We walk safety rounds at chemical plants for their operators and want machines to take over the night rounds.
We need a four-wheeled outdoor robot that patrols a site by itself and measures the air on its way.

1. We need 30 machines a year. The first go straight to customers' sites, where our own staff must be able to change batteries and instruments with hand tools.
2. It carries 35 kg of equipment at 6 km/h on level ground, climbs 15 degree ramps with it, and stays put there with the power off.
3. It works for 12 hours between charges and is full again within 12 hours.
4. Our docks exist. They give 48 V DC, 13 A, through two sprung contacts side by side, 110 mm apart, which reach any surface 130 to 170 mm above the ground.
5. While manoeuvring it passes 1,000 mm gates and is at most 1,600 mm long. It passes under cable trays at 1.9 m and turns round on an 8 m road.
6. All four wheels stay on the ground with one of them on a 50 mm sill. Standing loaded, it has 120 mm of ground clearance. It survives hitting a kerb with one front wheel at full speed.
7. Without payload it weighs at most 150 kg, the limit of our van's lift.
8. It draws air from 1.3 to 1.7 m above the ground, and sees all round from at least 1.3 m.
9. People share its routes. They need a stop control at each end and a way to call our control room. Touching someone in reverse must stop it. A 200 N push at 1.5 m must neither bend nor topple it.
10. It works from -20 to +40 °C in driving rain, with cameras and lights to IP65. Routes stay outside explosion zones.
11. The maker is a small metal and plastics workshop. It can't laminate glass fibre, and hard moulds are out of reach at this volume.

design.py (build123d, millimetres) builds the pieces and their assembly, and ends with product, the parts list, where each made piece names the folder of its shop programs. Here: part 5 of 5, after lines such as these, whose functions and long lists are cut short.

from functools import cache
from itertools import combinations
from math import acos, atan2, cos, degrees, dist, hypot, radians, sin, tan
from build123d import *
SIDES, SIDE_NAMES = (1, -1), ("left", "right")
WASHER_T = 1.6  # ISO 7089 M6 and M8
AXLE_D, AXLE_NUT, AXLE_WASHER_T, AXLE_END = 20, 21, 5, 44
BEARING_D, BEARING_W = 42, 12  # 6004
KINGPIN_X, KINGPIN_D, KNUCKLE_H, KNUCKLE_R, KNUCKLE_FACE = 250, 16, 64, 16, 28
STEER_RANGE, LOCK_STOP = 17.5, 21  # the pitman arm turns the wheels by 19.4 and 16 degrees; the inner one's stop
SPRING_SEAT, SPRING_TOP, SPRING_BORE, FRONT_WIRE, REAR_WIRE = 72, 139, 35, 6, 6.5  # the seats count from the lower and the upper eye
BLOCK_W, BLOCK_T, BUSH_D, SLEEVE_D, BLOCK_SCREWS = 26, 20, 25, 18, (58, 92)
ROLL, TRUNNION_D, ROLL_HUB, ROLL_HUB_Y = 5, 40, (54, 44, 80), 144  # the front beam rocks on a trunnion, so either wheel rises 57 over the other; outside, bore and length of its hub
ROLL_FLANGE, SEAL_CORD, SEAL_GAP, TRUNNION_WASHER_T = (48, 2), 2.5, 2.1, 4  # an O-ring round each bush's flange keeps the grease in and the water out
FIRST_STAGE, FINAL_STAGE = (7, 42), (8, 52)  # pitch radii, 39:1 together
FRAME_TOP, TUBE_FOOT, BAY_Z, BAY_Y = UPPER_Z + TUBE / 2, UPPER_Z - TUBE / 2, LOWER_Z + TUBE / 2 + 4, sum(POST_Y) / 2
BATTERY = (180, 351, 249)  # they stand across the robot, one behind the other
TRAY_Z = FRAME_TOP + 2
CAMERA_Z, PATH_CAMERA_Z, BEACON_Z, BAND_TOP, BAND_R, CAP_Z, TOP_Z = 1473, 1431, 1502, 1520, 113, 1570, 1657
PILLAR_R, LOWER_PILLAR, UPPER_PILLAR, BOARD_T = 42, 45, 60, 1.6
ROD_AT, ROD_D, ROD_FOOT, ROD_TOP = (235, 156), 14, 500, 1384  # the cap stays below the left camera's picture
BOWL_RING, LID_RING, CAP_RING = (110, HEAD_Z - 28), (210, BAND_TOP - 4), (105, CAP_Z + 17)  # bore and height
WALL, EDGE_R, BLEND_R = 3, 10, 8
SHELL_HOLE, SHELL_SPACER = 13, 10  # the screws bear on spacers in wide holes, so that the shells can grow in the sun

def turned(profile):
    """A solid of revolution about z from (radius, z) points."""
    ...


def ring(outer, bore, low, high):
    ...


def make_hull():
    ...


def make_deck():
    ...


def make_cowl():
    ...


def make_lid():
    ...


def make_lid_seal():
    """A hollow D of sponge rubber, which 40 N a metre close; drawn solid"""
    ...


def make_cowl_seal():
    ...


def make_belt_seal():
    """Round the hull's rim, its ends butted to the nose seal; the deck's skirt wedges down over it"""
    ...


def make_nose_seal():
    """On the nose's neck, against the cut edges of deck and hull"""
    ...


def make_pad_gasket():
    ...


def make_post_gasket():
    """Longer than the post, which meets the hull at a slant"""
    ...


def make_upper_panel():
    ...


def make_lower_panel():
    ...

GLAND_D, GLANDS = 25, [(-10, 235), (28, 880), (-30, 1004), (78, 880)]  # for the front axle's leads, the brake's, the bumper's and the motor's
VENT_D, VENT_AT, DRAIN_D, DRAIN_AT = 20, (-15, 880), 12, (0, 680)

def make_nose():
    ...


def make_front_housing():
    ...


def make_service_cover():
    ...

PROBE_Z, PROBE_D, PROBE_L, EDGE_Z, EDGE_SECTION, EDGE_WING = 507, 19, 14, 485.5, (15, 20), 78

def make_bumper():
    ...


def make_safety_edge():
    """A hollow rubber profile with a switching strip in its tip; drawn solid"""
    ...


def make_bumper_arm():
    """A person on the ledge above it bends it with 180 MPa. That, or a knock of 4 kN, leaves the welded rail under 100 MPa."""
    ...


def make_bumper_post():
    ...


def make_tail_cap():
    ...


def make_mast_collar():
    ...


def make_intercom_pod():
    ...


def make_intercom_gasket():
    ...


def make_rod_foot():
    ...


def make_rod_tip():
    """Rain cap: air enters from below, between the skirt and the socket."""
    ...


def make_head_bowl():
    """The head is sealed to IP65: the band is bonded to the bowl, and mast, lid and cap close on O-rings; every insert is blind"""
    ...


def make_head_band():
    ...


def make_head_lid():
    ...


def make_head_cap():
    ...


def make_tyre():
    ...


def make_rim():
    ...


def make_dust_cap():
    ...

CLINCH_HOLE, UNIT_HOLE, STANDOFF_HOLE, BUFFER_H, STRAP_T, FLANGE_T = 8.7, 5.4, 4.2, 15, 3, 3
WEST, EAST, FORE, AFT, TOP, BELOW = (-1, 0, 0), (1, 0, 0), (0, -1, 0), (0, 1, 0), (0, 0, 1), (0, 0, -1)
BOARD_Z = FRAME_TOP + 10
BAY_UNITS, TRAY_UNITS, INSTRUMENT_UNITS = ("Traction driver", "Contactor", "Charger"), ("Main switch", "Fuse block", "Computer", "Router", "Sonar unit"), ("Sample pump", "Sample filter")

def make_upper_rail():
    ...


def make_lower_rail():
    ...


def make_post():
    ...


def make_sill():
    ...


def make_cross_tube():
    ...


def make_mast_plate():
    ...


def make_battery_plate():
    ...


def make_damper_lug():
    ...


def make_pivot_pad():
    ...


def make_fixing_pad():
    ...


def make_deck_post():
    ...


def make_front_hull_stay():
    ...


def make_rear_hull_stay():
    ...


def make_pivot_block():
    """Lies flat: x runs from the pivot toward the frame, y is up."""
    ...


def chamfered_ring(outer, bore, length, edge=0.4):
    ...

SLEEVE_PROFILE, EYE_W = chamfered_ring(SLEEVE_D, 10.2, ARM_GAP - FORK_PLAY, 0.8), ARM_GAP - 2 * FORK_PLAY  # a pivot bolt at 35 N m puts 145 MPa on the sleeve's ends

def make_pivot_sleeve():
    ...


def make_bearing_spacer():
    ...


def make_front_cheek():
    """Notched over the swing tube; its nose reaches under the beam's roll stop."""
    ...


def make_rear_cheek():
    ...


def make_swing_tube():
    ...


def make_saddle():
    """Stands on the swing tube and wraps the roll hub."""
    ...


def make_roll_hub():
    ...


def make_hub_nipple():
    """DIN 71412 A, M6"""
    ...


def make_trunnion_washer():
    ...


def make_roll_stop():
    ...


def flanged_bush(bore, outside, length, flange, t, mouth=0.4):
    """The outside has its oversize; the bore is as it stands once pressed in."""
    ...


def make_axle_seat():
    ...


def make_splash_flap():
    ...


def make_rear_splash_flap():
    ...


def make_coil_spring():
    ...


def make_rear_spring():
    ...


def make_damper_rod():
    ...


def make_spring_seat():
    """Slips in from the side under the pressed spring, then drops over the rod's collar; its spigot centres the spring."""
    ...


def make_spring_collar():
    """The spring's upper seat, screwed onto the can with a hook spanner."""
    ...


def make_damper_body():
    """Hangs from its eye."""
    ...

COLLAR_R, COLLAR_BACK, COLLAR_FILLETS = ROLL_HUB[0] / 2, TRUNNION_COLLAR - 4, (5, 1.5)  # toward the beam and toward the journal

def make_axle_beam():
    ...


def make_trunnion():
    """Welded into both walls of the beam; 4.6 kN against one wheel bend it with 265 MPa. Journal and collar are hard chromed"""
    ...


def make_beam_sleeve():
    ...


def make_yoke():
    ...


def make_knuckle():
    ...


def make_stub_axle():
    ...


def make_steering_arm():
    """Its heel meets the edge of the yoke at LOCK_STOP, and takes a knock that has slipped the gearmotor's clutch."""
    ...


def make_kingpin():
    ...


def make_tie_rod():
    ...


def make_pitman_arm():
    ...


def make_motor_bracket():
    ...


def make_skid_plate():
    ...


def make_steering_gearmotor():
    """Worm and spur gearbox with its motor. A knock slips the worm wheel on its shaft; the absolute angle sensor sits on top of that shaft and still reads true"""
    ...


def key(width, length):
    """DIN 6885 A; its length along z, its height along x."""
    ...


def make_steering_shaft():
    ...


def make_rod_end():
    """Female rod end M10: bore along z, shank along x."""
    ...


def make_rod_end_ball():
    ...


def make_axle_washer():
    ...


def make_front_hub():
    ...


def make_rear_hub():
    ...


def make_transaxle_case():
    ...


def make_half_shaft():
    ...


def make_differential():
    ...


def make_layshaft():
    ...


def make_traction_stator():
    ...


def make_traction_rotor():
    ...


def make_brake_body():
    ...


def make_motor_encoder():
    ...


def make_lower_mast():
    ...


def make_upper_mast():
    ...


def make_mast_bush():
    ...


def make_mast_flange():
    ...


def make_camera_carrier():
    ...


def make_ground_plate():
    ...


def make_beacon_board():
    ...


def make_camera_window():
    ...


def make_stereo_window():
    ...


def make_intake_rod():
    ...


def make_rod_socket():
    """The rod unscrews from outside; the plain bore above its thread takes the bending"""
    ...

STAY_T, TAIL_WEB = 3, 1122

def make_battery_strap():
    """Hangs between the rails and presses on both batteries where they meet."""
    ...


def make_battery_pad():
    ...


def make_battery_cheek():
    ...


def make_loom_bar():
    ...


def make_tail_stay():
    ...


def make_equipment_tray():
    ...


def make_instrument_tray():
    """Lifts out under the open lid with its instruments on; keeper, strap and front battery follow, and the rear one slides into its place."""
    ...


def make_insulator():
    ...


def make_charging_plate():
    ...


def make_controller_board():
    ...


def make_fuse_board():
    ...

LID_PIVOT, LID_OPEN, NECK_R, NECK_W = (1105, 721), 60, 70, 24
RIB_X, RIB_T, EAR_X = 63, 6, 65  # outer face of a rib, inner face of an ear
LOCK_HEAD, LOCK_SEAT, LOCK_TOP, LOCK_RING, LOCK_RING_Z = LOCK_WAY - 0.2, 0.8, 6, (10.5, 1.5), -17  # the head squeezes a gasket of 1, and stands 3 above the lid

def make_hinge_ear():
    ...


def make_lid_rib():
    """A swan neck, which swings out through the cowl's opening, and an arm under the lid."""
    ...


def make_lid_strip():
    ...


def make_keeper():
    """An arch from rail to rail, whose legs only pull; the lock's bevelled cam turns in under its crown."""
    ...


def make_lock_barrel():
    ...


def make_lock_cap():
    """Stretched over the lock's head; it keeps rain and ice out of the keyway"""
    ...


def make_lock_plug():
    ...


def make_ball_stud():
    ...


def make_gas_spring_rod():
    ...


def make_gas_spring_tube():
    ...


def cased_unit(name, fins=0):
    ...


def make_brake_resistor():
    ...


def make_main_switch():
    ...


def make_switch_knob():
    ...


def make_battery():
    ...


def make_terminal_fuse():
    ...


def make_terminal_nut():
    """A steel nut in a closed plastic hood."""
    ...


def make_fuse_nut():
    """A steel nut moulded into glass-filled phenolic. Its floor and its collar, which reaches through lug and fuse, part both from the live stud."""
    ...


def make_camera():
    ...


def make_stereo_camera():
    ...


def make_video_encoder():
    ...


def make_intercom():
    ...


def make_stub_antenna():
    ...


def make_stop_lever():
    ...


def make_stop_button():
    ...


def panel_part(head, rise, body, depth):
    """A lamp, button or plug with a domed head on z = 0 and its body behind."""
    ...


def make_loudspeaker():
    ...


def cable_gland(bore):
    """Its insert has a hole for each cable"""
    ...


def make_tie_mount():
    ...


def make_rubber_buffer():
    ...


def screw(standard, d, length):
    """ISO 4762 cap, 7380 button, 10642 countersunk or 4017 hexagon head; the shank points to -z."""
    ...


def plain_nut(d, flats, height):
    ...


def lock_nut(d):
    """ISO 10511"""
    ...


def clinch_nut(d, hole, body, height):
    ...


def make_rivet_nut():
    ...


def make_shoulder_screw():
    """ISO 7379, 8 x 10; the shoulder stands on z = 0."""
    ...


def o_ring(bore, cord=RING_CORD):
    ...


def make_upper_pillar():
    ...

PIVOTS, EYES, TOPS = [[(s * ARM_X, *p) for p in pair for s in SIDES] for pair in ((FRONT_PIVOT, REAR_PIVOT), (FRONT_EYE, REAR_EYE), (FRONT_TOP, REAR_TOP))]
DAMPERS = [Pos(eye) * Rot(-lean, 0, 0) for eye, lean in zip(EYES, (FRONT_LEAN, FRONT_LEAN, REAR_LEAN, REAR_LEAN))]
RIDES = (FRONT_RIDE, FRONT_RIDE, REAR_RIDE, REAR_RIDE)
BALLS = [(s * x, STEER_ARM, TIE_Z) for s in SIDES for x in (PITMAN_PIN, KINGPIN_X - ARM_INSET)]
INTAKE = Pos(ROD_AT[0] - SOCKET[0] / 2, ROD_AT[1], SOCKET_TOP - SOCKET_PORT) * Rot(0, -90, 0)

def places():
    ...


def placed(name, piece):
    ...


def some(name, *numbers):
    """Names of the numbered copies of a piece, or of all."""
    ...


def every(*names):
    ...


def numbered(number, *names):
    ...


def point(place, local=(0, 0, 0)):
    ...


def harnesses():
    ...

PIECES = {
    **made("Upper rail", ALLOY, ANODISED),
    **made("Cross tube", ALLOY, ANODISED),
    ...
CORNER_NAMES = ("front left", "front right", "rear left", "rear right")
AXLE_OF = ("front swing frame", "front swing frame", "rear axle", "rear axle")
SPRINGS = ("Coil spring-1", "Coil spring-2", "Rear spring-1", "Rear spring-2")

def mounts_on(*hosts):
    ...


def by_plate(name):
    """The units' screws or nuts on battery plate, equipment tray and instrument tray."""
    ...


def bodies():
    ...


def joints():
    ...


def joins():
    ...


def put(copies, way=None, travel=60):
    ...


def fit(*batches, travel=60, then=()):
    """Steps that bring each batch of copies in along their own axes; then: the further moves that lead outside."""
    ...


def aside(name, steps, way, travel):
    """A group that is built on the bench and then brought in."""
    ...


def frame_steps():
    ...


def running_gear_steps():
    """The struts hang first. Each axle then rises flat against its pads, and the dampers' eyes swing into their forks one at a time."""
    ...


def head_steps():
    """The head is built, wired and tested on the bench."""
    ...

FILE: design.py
def order():
    over_flange = [(0, 0, 24), (0, 120, 0)]
    nose = [put("Nose-1"), *fit("Stereo window", "Headlamp", "Marker lamp"), *fit("Stereo insert", travel=40, then=over_flange),
            {"put": ["Stereo camera-1"], "path": [(0, 40, 0), *over_flange]}, *fit("Stereo screw", travel=40, then=over_flange), put("Nose seal-1", AFT, 100)]
    hull = [put("Hull-1"), *(put(numbered(k, "Upper panel", "Lower panel"), way) for k, way in ((1, EAST), (2, WEST))), *fit("Gland", "Motor gland", "Gland nut", "Exhaust vent", "Drain valve", "Belt seal"), put("Insulator-1", BELOW)]
    for k, side in enumerate(SIDE_NAMES, 1):
        hull += aside(f"{side} contact", [put(f"Charging plate-{k}"), *fit(some("Contact screw", 2 * k - 1, 2 * k), some("Contact nut", 2 * k - 1, 2 * k))], BELOW, 60)
    hull += fit("Contact washer", some("Contact nut")[4:], some("Stud nut", 1, 2))
    tray = [put("Equipment tray-1"), put(some("Board standoff"), BELOW), *fit(by_plate("Unit nut")[1], mounts_on("Equipment tray")),
            *fit("Loom bar", "Bar screw", "Bar nut", every(*TRAY_UNITS, "Switch knob"), by_plate("Unit screw")[1], every("Controller board", "Fuse board"), "Board screw")]
    instruments = [put("Instrument tray-1"), *fit(by_plate("Unit nut")[2], every(*INSTRUMENT_UNITS), by_plate("Unit screw")[2], "Rubber buffer", "Buffer screw", "Gas analyser", "Flange nut")]
    deck = [put("Deck-1"), *fit(mounts_on("Deck")), *fit("Stub antenna", some("Antenna nut")[:4])]
    ribs = [put("Lid strip-1"), put(some("Lid rib"), BELOW), put("Lid strip-2", TOP), *fit("Lock gasket", "Lock barrel", "Lock nut")]
    hinge_steps = [put("Tail stay-1"), put(some("Hinge ear"), FORE, 120), *fit(some("Clinch nut")[4:]), *fit("Hinge washer", travel=20), *aside("lid frame", ribs, FORE, 120), *fit("Shoulder screw", "Stud spacer", travel=30),
                   *(put(numbered(k, "Gas spring rod", "Gas spring tube") + some("Ball stud", k, k + 2), way) for k, way in ((1, EAST), (2, WEST))), *fit("Hinge nut", travel=30)]
    return [*frame_steps(), *aside("nose", nose, FORE, 60), *fit("Nose washer", "Nose screw"), *aside("hull", hull, BELOW, 450),
            *fit(some("Shell spacer")[:8], some("Shell washer")[:8], "Hull screw", some("Stud nut", 3, 4)), put(every("Pad gasket", "Post gasket"), BELOW),
            *aside("bumper", [put("Bumper-1"), *fit("Bumper insert"), put(some("Bumper arm"), FORE, 120), *fit("Bumper screw", "Sonar probe", mounts_on("Bumper")), put("Safety edge-1", AFT)], BELOW, 60),
            *fit("Bumper washer", "Bumper bolt"), *running_gear_steps(),
            *aside("tray", tray, TOP, 100), *fit(some("Tray screw")[:4]),
            {"put": ["Battery-2"], "path": [(0, -BATTERY[0], 0), (0, 0, 400)]}, put("Battery-1", TOP, 400), *aside("strap", [put("Battery strap-1"), *fit(some("Battery pad", 1, 2), mounts_on("Battery strap"))], TOP, 120),
            *fit("Terminal fuse", ["Fuse nut-2", "Terminal nut-1"], "Keeper", "Strap screw", ["Fuse nut-1", "Terminal nut-2"]), *aside("instruments", instruments, TOP, 250), *fit(some("Tray screw")[4:]), *aside("deck", deck, TOP, 700),
            *fit(some("Shell spacer")[8:], some("Shell washer")[8:]), *aside("hinge", hinge_steps, TOP, 60), *fit("Deck screw"),
            {"put": every("Lock plug", "Lock ring"), "path": [(0, 0, -40), (0, -100, 0), (0, 0, 450)]},  # only the cam comes from below
            *aside("collar", [put("Mast collar-1"), *fit("Mast ring")], TOP, 500), *fit(some("Mast bush", 2)),  # the ring has silicone grease, and the pod's holes are taped over while it passes
            put("Intake rod-1", TOP, 120), *aside("rod foot", [put("Rod foot-1"), *fit("Rod ring")], TOP, 960), *fit("Rod tip"),
            *aside("pod", [put("Intercom pod-1"), *fit("Intercom insert", "Call button", "Button nut", "Loudspeaker", travel=30)], FORE, 80), *fit("Pod screw", "Intercom gasket", "Intercom", "Intercom screw"),
            put("Upper mast-1", TOP, 100), *fit(some("Mast screw")[:4]), *aside("head", head_steps(), TOP, 100), *fit(some("Mast screw", 5, 6)),
            put("Cowl seal-1", TOP, 300), *aside("cowl", [put("Cowl-1"), *fit("Stop button", "Stop button nut", "Lid seal")], TOP, 300),
            put("Tail cap-1", TOP), *fit("Tail screw"), put("Lid-1", TOP, 250), *fit("Lock cap")]  # the lid is bonded in place, locked and pressed on its seal


if __name__ == "__main__":
    assembly = Compound(children=[
        *placed("Upper rail", make_upper_rail()),  # Upper rail
        *placed("Cross tube", make_cross_tube()),  # Cross tube
        *placed("Post", make_post()),  # Post
        *placed("Lower rail", make_lower_rail()),  # Lower rail
        *placed("Sill", make_sill()),  # Sill
        *placed("Mast plate", make_mast_plate()),  # Mast plate
        *placed("Damper lug", make_damper_lug()),  # Damper lug
        *placed("Pivot pad", make_pivot_pad()),  # Pivot pad
        *placed("Fixing pad", make_fixing_pad()),  # Fixing pad
        *placed("Deck post", make_deck_post()),  # Deck post
        *placed("Front hull stay", make_front_hull_stay()),  # Front hull stay
        *placed("Rear hull stay", make_rear_hull_stay()),  # Rear hull stay
        *placed("Bumper post", make_bumper_post()),  # Bumper post
        *placed("Bumper arm", make_bumper_arm()),  # Bumper arm
        *placed("Rod socket", make_rod_socket()),  # Rod socket
        *placed("Pivot block", make_pivot_block()),  # Pivot block
        *placed("Battery plate", make_battery_plate()),  # Battery plate
        *placed("Battery strap", make_battery_strap()),  # Battery strap
        *placed("Battery cheek", make_battery_cheek()),  # Battery cheek
        *placed("Battery pad", make_battery_pad()),  # Battery pad
        *placed("Splash flap", make_splash_flap()),  # Splash flap
        *placed("Rear splash flap", make_rear_splash_flap()),  # Rear splash flap
        *placed("Pad gasket", make_pad_gasket()),  # Pad gasket
        *placed("Post gasket", make_post_gasket()),  # Post gasket
        *placed("Intercom gasket", make_intercom_gasket()),  # Intercom gasket
        *placed("Equipment tray", make_equipment_tray()),  # Equipment tray
        *placed("Instrument tray", make_instrument_tray()),  # Instrument tray
        *placed("Loom bar", make_loom_bar()),  # Loom bar
        *placed("Tail stay", make_tail_stay()),  # Tail stay
        *placed("Hinge ear", make_hinge_ear()),  # Hinge ear
        *placed("Lid rib", make_lid_rib()),  # Lid rib
        *placed("Lid strip", make_lid_strip()),  # Lid strip
        *placed("Keeper", make_keeper()),  # Keeper
        *placed("Camera carrier", make_camera_carrier()),  # Camera carrier
        *placed("Ground plate", make_ground_plate()),  # Ground plate
        *placed("Skid plate", make_skid_plate()),  # Skid plate
        *placed("Hull", make_hull()),  # Hull
        *placed("Deck", make_deck()),  # Deck
        *placed("Cowl", make_cowl()),  # Cowl
        *placed("Lid", make_lid()),  # Lid
        *placed("Upper panel", make_upper_panel()),  # Upper panel
        *placed("Lower panel", make_lower_panel()),  # Lower panel
        *placed("Nose", make_nose()),  # Nose
        *placed("Bumper", make_bumper()),  # Bumper
        *placed("Tail cap", make_tail_cap()),  # Tail cap
        *placed("Intercom pod", make_intercom_pod()),  # Intercom pod
        *placed("Rod foot", make_rod_foot()),  # Rod foot
        *placed("Rod tip", make_rod_tip()),  # Rod tip
        *placed("Mast collar", make_mast_collar()),  # Mast collar
        *placed("Head bowl", make_head_bowl()),  # Head bowl
        *placed("Head band", make_head_band()),  # Head band
        *placed("Head lid", make_head_lid()),  # Head lid
        *placed("Head cap", make_head_cap()),  # Head cap
        *placed("Front housing", make_front_housing()),  # Front housing
        *placed("Service cover", make_service_cover()),  # Service cover
        *placed("Lower mast", make_lower_mast()),  # Lower mast
        *placed("Upper mast", make_upper_mast()),  # Upper mast
        *placed("Mast flange", make_mast_flange()),  # Mast flange
        *placed("Axle beam", make_axle_beam()),  # Axle beam
        *placed("Yoke", make_yoke()),  # Yoke
        *placed("Front cheek", make_front_cheek()),  # Front cheek
        *placed("Rear cheek", make_rear_cheek()),  # Rear cheek
        *placed("Swing tube", make_swing_tube()),  # Swing tube
        *placed("Saddle", make_saddle()),  # Saddle
        *placed("Roll hub", make_roll_hub()),  # Roll hub
        *placed("Roll stop", make_roll_stop()),  # Roll stop
        *placed("Trunnion", make_trunnion()),  # Trunnion
        *placed("Axle seat", make_axle_seat()),  # Axle seat
        *placed("Motor bracket", make_motor_bracket()),  # Motor bracket
        *placed("Knuckle", make_knuckle()),  # Knuckle
        *placed("Stub axle", make_stub_axle()),  # Stub axle
        *placed("Steering arm", make_steering_arm()),  # Steering arm
        *placed("Pitman arm", make_pitman_arm()),  # Pitman arm
        *placed("Front hub", make_front_hub()),  # Front hub
        *placed("Rear hub", make_rear_hub()),  # Rear hub
        *placed("Pivot sleeve", make_pivot_sleeve()),  # Pivot sleeve
        *placed("Bearing spacer", make_bearing_spacer()),  # Bearing spacer
        *placed("Tie rod", make_tie_rod()),  # Tie rod
        *placed("Kingpin", make_kingpin()),  # Kingpin
        *placed("Intake rod", make_intake_rod()),  # Intake rod
        *placed("Insulator", make_insulator()),  # Insulator
        *placed("Charging plate", make_charging_plate()),  # Charging plate
        *placed("Camera window", make_camera_window()),  # Camera window
        *placed("Stereo window", make_stereo_window()),  # Stereo window
        *placed("Controller board", make_controller_board()),  # Controller board
        *placed("Fuse board", make_fuse_board()),  # Fuse board
        *placed("Beacon board", make_beacon_board()),  # Beacon board
        *placed("Tyre", make_tyre()),  # Tyre
        *placed("Rim", make_rim()),  # Rim
        *placed("Dust cap", make_dust_cap()),  # Dust cap
        *placed("Transaxle case", make_transaxle_case()),  # Transaxle case
        *placed("Half shaft", make_half_shaft()),  # Half shaft
        *placed("Differential", make_differential()),  # Differential
        *placed("Layshaft", make_layshaft()),  # Layshaft
        *placed("Traction stator", make_traction_stator()),  # Traction stator
        *placed("Traction rotor", make_traction_rotor()),  # Traction rotor
        *placed("Brake body", make_brake_body()),  # Brake body
        *placed("Brake disc", ring(60, 12, 0, 6)),  # Brake disc
        *placed("Motor encoder", make_motor_encoder()),  # Motor encoder
        *placed("Steering gearmotor", make_steering_gearmotor()),  # Steering gearmotor
        *placed("Steering shaft", make_steering_shaft()),  # Steering shaft
        *placed("Damper body", make_damper_body()),  # Damper body
        *placed("Damper rod", make_damper_rod()),  # Damper rod
        *placed("Spring seat", make_spring_seat()),  # Spring seat
        *placed("Spring collar", make_spring_collar()),  # Spring collar
        *placed("Coil spring", make_coil_spring()),  # Coil spring
        *placed("Rear spring", make_rear_spring()),  # Rear spring
        *placed("Rod end", make_rod_end()),  # Rod end
        *placed("Rod end ball", make_rod_end_ball()),  # Rod end ball
        *placed("Bearing outer ring", ring(BEARING_D, 27.1, 0, BEARING_W)),  # Bearing outer ring
        *placed("Bearing inner ring", ring(27, AXLE_D, 0, BEARING_W)),  # Bearing inner ring
        *placed("Pivot bush", turned(chamfered_ring(BUSH_D + 0.4, SLEEVE_D + 0.1, EYE_W, 0.8))),  # Pivot bush
        *placed("Kingpin bush", flanged_bush(KINGPIN_D, 18, 17, 24, 1)),  # Kingpin bush
        *placed("Roll bush", flanged_bush(TRUNNION_D, ROLL_HUB[1], 30, *ROLL_FLANGE, COLLAR_FILLETS[1])),  # Roll bush
        *placed("Roll seal", o_ring(ROLL_FLANGE[0], SEAL_CORD)),  # Roll seal
        *placed("Hub nipple", make_hub_nipple()),  # Hub nipple
        *placed("Trunnion washer", make_trunnion_washer()),  # Trunnion washer
        *placed("Thrust washer", ring(30, 16.2, 0, 2)),  # Thrust washer
        *placed("Hub key", key(6, 32)),  # Hub key
        *placed("Steering key", key(6, 25)),  # Steering key
        *placed("Pitman washer", ring(28, 9, 0, 3)),  # Pitman washer
        *placed("Battery", make_battery()),  # Battery
        *placed("Terminal fuse", make_terminal_fuse()),  # Terminal fuse
        *placed("Main switch", make_main_switch()),  # Main switch
        *placed("Switch knob", make_switch_knob()),  # Switch knob
        *placed("Traction driver", cased_unit("Traction driver", 4)),  # Traction driver
        *placed("Brake resistor", make_brake_resistor()),  # Brake resistor
        *placed("Resistor stud", ring(4, 0, 0, 12)),  # Resistor stud
        *placed("Resistor nut", lock_nut(4)),  # Resistor nut
        *placed("Contactor", cased_unit("Contactor")),  # Contactor
        *placed("Charger", cased_unit("Charger", 6)),  # Charger
        *placed("Fuse block", cased_unit("Fuse block")),  # Fuse block
        *placed("Computer", cased_unit("Computer", 5)),  # Computer
        *placed("Router", cased_unit("Router")),  # Router
        *placed("Sonar unit", cased_unit("Sonar unit")),  # Sonar unit
        *placed("Sonar probe", panel_part(PROBE_D + 3, 2, PROBE_D - 0.2, PROBE_L)),  # Sonar probe
        *placed("Safety edge", make_safety_edge()),  # Safety edge
        *placed("Gas analyser", cased_unit("Gas analyser")),  # Gas analyser
        *placed("Sample pump", cased_unit("Sample pump")),  # Sample pump
        *placed("Sample filter", cased_unit("Sample filter")),  # Sample filter
        *placed("Camera", make_camera()),  # Camera
        *placed("Stereo camera", make_stereo_camera()),  # Stereo camera
        *placed("Video encoder", make_video_encoder()),  # Video encoder
        *placed("Intercom", make_intercom()),  # Intercom
        *placed("Call button", panel_part(26, 4, 19, 22)),  # Call button
        *placed("Button nut", plain_nut(19, 22, 3)),  # Button nut
        *placed("Loudspeaker", make_loudspeaker()),  # Loudspeaker
        *placed("Headlamp", panel_part(26, 3, 19.8, 24)),  # Headlamp
        *placed("Marker lamp", panel_part(14.6, 2, 11.8, 16)),  # Marker lamp
        *placed("Beacon lens", panel_part(12, 2, 8, 6)),  # Beacon lens
        *placed("Stub antenna", make_stub_antenna()),  # Stub antenna
        *placed("Satellite antenna", panel_part(66, 22, 12, 11)),  # Satellite antenna
        *placed("Antenna nut", plain_nut(12, 15, 3)),  # Antenna nut
        *placed("Stop lever", make_stop_lever()),  # Stop lever
        *placed("Lever nut", plain_nut(16, 19, 3)),  # Lever nut
        *placed("Stop button", make_stop_button()),  # Stop button
        *placed("Stop button nut", plain_nut(22, 27, 6)),  # Stop button nut
        *placed("Hose fitting", turned([(2, -8), (5, -8), (5, 0), (7, 0), (7, 14), (5, 18), (3, 18), (3, 4), (2, 4)])),  # Hose fitting
        *placed("Gland", cable_gland(11)),  # Gland
        *placed("Motor gland", cable_gland(13.5)),  # Motor gland
        *placed("Gland nut", plain_nut(GLAND_D, 32, 6)),  # Gland nut
        *placed("Drain valve", panel_part(18, 4, DRAIN_D - 0.2, WALL)),  # Drain valve
        *placed("Exhaust vent", panel_part(26, 4, VENT_D - 0.2, 14)),  # Exhaust vent
        *placed("Tie mount", make_tie_mount()),  # Tie mount
        *placed("Lid seal", make_lid_seal()),  # Lid seal
        *placed("Cowl seal", make_cowl_seal()),  # Cowl seal
        *placed("Belt seal", make_belt_seal()),  # Belt seal
        *placed("Nose seal", make_nose_seal()),  # Nose seal
        *placed("Rubber buffer", make_rubber_buffer()),  # Rubber buffer
        *placed("Gas spring tube", make_gas_spring_tube()),  # Gas spring tube
        *placed("Gas spring rod", make_gas_spring_rod()),  # Gas spring rod
        *placed("Ball stud", make_ball_stud()),  # Ball stud
        *placed("Stud spacer", ring(12, 6.4, 0, EAR_X + STAY_T - RIB_X)),  # Stud spacer
        *placed("Shoulder screw", make_shoulder_screw()),  # Shoulder screw
        *placed("Lock barrel", make_lock_barrel()),  # Lock barrel
        *placed("Lock plug", make_lock_plug()),  # Lock plug
        *placed("Lock gasket", ring(LOCK_HEAD, 19, 0, 1)),  # Lock gasket
        *placed("Lock ring", o_ring(*LOCK_RING)),  # Lock ring
        *placed("Lock cap", make_lock_cap()),  # Lock cap
        *placed("Lock nut", plain_nut(19, 22, 3)),  # Lock nut
        *placed("Lower pillar", plain_nut(4, 7, LOWER_PILLAR)),  # Lower pillar
        *placed("Rivet nut", make_rivet_nut()),  # Rivet nut
        *placed("Upper pillar", make_upper_pillar()),  # Upper pillar
        *placed("Clinch nut", clinch_nut(6, CLINCH_HOLE, 11, 4)),  # Clinch nut
        *placed("Unit nut", clinch_nut(4, UNIT_HOLE, 7.9, 2)),  # Unit nut
        *placed("Board standoff", ring(STANDOFF_HOLE, 3, 0, BOARD_Z - FRAME_TOP)),  # Board standoff
        *placed("Housing insert", ring(5, 4, -8, 0)),  # Housing insert
        *placed("Stereo insert", ring(5, 4, -8, 0)),  # Stereo insert
        *placed("Intercom insert", ring(4, 3, -5, 0)),  # Intercom insert
        *placed("Spigot insert", ring(6, 5, -8, 0)),  # Spigot insert
        *placed("Bowl insert", ring(5, 4, -8, 0)),  # Bowl insert
        *placed("Cap insert", ring(4, 3, -5, 0)),  # Cap insert
        *placed("Bumper insert", ring(7, 6, -10, 0)),  # Bumper insert
        *placed("Unit screw", screw(7380, 4, 10)),  # Unit screw
        *placed("Cheek screw", screw(4017, 6, 12)),  # Cheek screw
        *placed("Strap screw", screw(4762, 6, 20)),  # Strap screw
        *placed("Hull screw", screw(7380, 6, 16)),  # Hull screw
        *placed("Contact screw", screw(10642, 5, 35)),  # Contact screw
        *placed("Block screw", screw(4017, 8, 35)),  # Block screw
        *placed("Pivot bolt", screw(4017, 10, 55)),  # Pivot bolt
        *placed("Bracket bolt", screw(4017, 8, 70)),  # Bracket bolt
        *placed("Gearmotor screw", screw(4762, 6, 16)),  # Gearmotor screw
        *placed("Pitman screw", screw(4762, 8, 16)),  # Pitman screw
        *placed("Ball bolt", screw(4017, 10, 40)),  # Ball bolt
        *placed("Housing screw", screw(7380, 4, 10)),  # Housing screw
        *placed("Wheel bolt", screw(4762, 10, 20)),  # Wheel bolt
        *placed("Seat screw", screw(4762, 10, 25)),  # Seat screw
        *placed("Nose screw", screw(4762, 6, 20)),  # Nose screw
        *placed("Stereo screw", screw(4762, 4, 35)),  # Stereo screw
        *placed("Bumper bolt", screw(4017, 8, 35)),  # Bumper bolt
        *placed("Bumper screw", screw(7380, 6, 20)),  # Bumper screw
        *placed("Tray screw", screw(4762, 6, 16)),  # Tray screw
        *placed("Buffer screw", screw(7380, 4, 6)),  # Buffer screw
        *placed("Board screw", screw(7380, 3, 8)),  # Board screw
        *placed("Bar screw", screw(7380, 4, 10)),  # Bar screw
        *placed("Deck screw", screw(4017, 6, 16)),  # Deck screw
        *placed("Tail screw", screw(10642, 6, 20)),  # Tail screw
        *placed("Mast bolt", screw(4762, 8, 20)),  # Mast bolt
        *placed("Mast screw", screw(7380, 5, 12)),  # Mast screw
        *placed("Pod screw", screw(4762, 5, 12)),  # Pod screw
        *placed("Intercom screw", screw(7380, 3, 10)),  # Intercom screw
        *placed("Head screw", screw(4762, 4, 12)),  # Head screw
        *placed("Camera screw", screw(4762, 3, 10)),  # Camera screw
        *placed("Cap screw", screw(7380, 3, 8)),  # Cap screw
        *placed("Terminal nut", make_terminal_nut()),  # Terminal nut
        *placed("Fuse nut", make_fuse_nut()),  # Fuse nut
        *placed("Contact nut", plain_nut(5, 8, 4.7)),  # Contact nut
        *placed("Stud nut", lock_nut(5)),  # Stud nut
        *placed("Pivot nut", lock_nut(10)),  # Pivot nut
        *placed("Kingpin nut", lock_nut(12)),  # Kingpin nut
        *placed("Bracket nut", lock_nut(8)),  # Bracket nut
        *placed("Ball nut", lock_nut(10)),  # Ball nut
        *placed("Axle nut", lock_nut(12)),  # Axle nut
        *placed("Trunnion nut", lock_nut(12)),  # Trunnion nut
        *placed("Bar nut", lock_nut(4)),  # Bar nut
        *placed("Hinge nut", lock_nut(6)),  # Hinge nut
        *placed("Flange nut", lock_nut(4)),  # Flange nut
        *placed("Jam nut", plain_nut(10, 16, 5)),  # Jam nut
        *placed("Kingpin washer", ring(24, 13, 0, 2.5)),  # Kingpin washer
        *placed("Mast ring", o_ring(114)),  # Mast ring
        *placed("Rod ring", o_ring(ROD_D)),  # Rod ring
        *placed("Bowl ring", o_ring(BOWL_RING[0])),  # Bowl ring
        *placed("Lid ring", o_ring(LID_RING[0])),  # Lid ring
        *placed("Cap ring", o_ring(CAP_RING[0])),  # Cap ring
        *placed("Nose washer", ring(12, 6.4, 0, WASHER_T)),  # Nose washer
        *placed("Hinge washer", ring(12, 6.4, 0, WASHER_T)),  # Hinge washer
        *placed("Axle washer", make_axle_washer()),  # Axle washer

        *placed("Beam sleeve", make_beam_sleeve()),  # Beam sleeve
        *placed("Shell washer", ring(22, 6.6, 0, 2)),  # Shell washer
        *placed("Shell spacer", ring(SHELL_SPACER, 6.4, -WALL, 0)),  # Shell spacer
        *placed("Contact washer", ring(15, 5.3, 0, 1)),  # Contact washer
        *placed("Bumper washer", ring(16, 8.4, 0, WASHER_T)),  # Bumper washer
        *placed("Mast bush", make_mast_bush()),  # Mast bush
    ])

    product = {
        "name": "Wheeled patrol robot with air laboratory",
        "yearly": 30,
        "pieces": PIECES,
        "bodies": bodies(),
        "joins": joins(),
        "joints": joints(),
        "stops": [{"joint": "lid", "at": 0, "between": ["Lid-1", "Lid seal-1"]}, {"joint": "lid", "at": LID_OPEN, "between": ["Lid rib-1", "Shoulder screw-3"]},
                  {"joint": "front roll", "at": ROLL, "between": ["Roll stop-1", "Front cheek-2"]}, {"joint": "front roll", "at": -ROLL, "between": ["Roll stop-2", "Front cheek-3"]}],
        "loops": [{"between": [f"{side} tie rod", f"{side} knuckle"], "at": ball, "axis": TOP} for side, ball in zip(SIDE_NAMES, BALLS[1::2])]
                 + [{"between": [f"{corner} damper rod", axle], "at": eye, "axis": EAST} for corner, axle, eye in zip(CORNER_NAMES, AXLE_OF, EYES)]
                 + [{"between": [f"{side} gas tube", "lid"], "at": point(end), "axis": EAST} for side, end in zip(SIDE_NAMES, places()["Gas spring tube"])],
        "couples": [*({"follows": f"rear {side} wheel", "drive": "differential", "ratio": 1, "between": [shaft, "Differential-1"], "unit": True} for side, shaft in zip(SIDE_NAMES, some("Half shaft"))),
                    {"follows": "layshaft", "drive": "differential", "ratio": -FINAL_STAGE[1] / FINAL_STAGE[0], "between": ["Layshaft-1", "Differential-1"], "unit": True},
                    {"follows": "traction rotor", "drive": "layshaft", "ratio": -FIRST_STAGE[1] / FIRST_STAGE[0], "between": ["Traction rotor-1", "Layshaft-1"], "unit": True}],
        "springs": [{"copy": spring, "from": [f"{corner} damper rod", point(damper, (0, 0, SPRING_SEAT))], "to": [f"{corner} damper", point(damper, (0, 0, ride - SPRING_TOP))]}
                    for spring, corner, damper, ride in zip(SPRINGS, CORNER_NAMES, DAMPERS, RIDES)],
        "rolls": {"along": FORE, "wheels": [[f"{corner} wheel", f"Tyre-{k}"] for k, corner in enumerate(CORNER_NAMES, 1)], "driven_by": "rear left wheel"},
        # Steering: 0.16 N m x 300 x 0.63, and its peak at the bridge's 4.5 A.
        "drives": [{"joint": "differential", "by": ["Traction stator-1", "Traction rotor-1"], "rated": 56, "peak": 120, "speed": 460, "brake": True},
                   {"joint": "steering", "by": ["Steering gearmotor-1", "Steering shaft-1"], "rated": 30, "peak": 50, "speed": 60}],
        "tools": [{"on": "Equipment tray-1", "at": [0, 640, TRAY_Z], "payload_kg": 35}],
        "carries": [{"on": some("Upper rail"), "newtons": 350}],
        "harnesses": harnesses(),
        "order": order(),
        "show": [{"move": {"differential": 300}, "light": True, "seconds": 1.8}, {"move": {"steering": STEER_RANGE}, "seconds": 0.5}, {"move": {"steering": -STEER_RANGE}, "seconds": 0.7},
                 {"move": {"steering": 0, "differential": 420}, "seconds": 0.9}, {"move": {"lock": 90}, "seconds": 0.3},
                 {"move": {"lid": LID_OPEN}, "seconds": 0.9}, {"move": {"main switch": 90}, "seconds": 0.3}, {"move": {"lid": 0}, "seconds": 0.8}, {"move": {"lock": 0}, "seconds": 0.3}],
        "spec": {"size": [786, 1420, TOP_Z], "grams": 132700, "volts": 25.6, "watts": 400, "run_hours": 12,
                 "flows": [{"of": "air", "bar": 0.1, "in": [ROD_AT[0] + 10.8, ROD_AT[1], ROD_TOP - 38], "out": point(INTAKE, (0, 0, 15)), "bore": 3}]},
    }
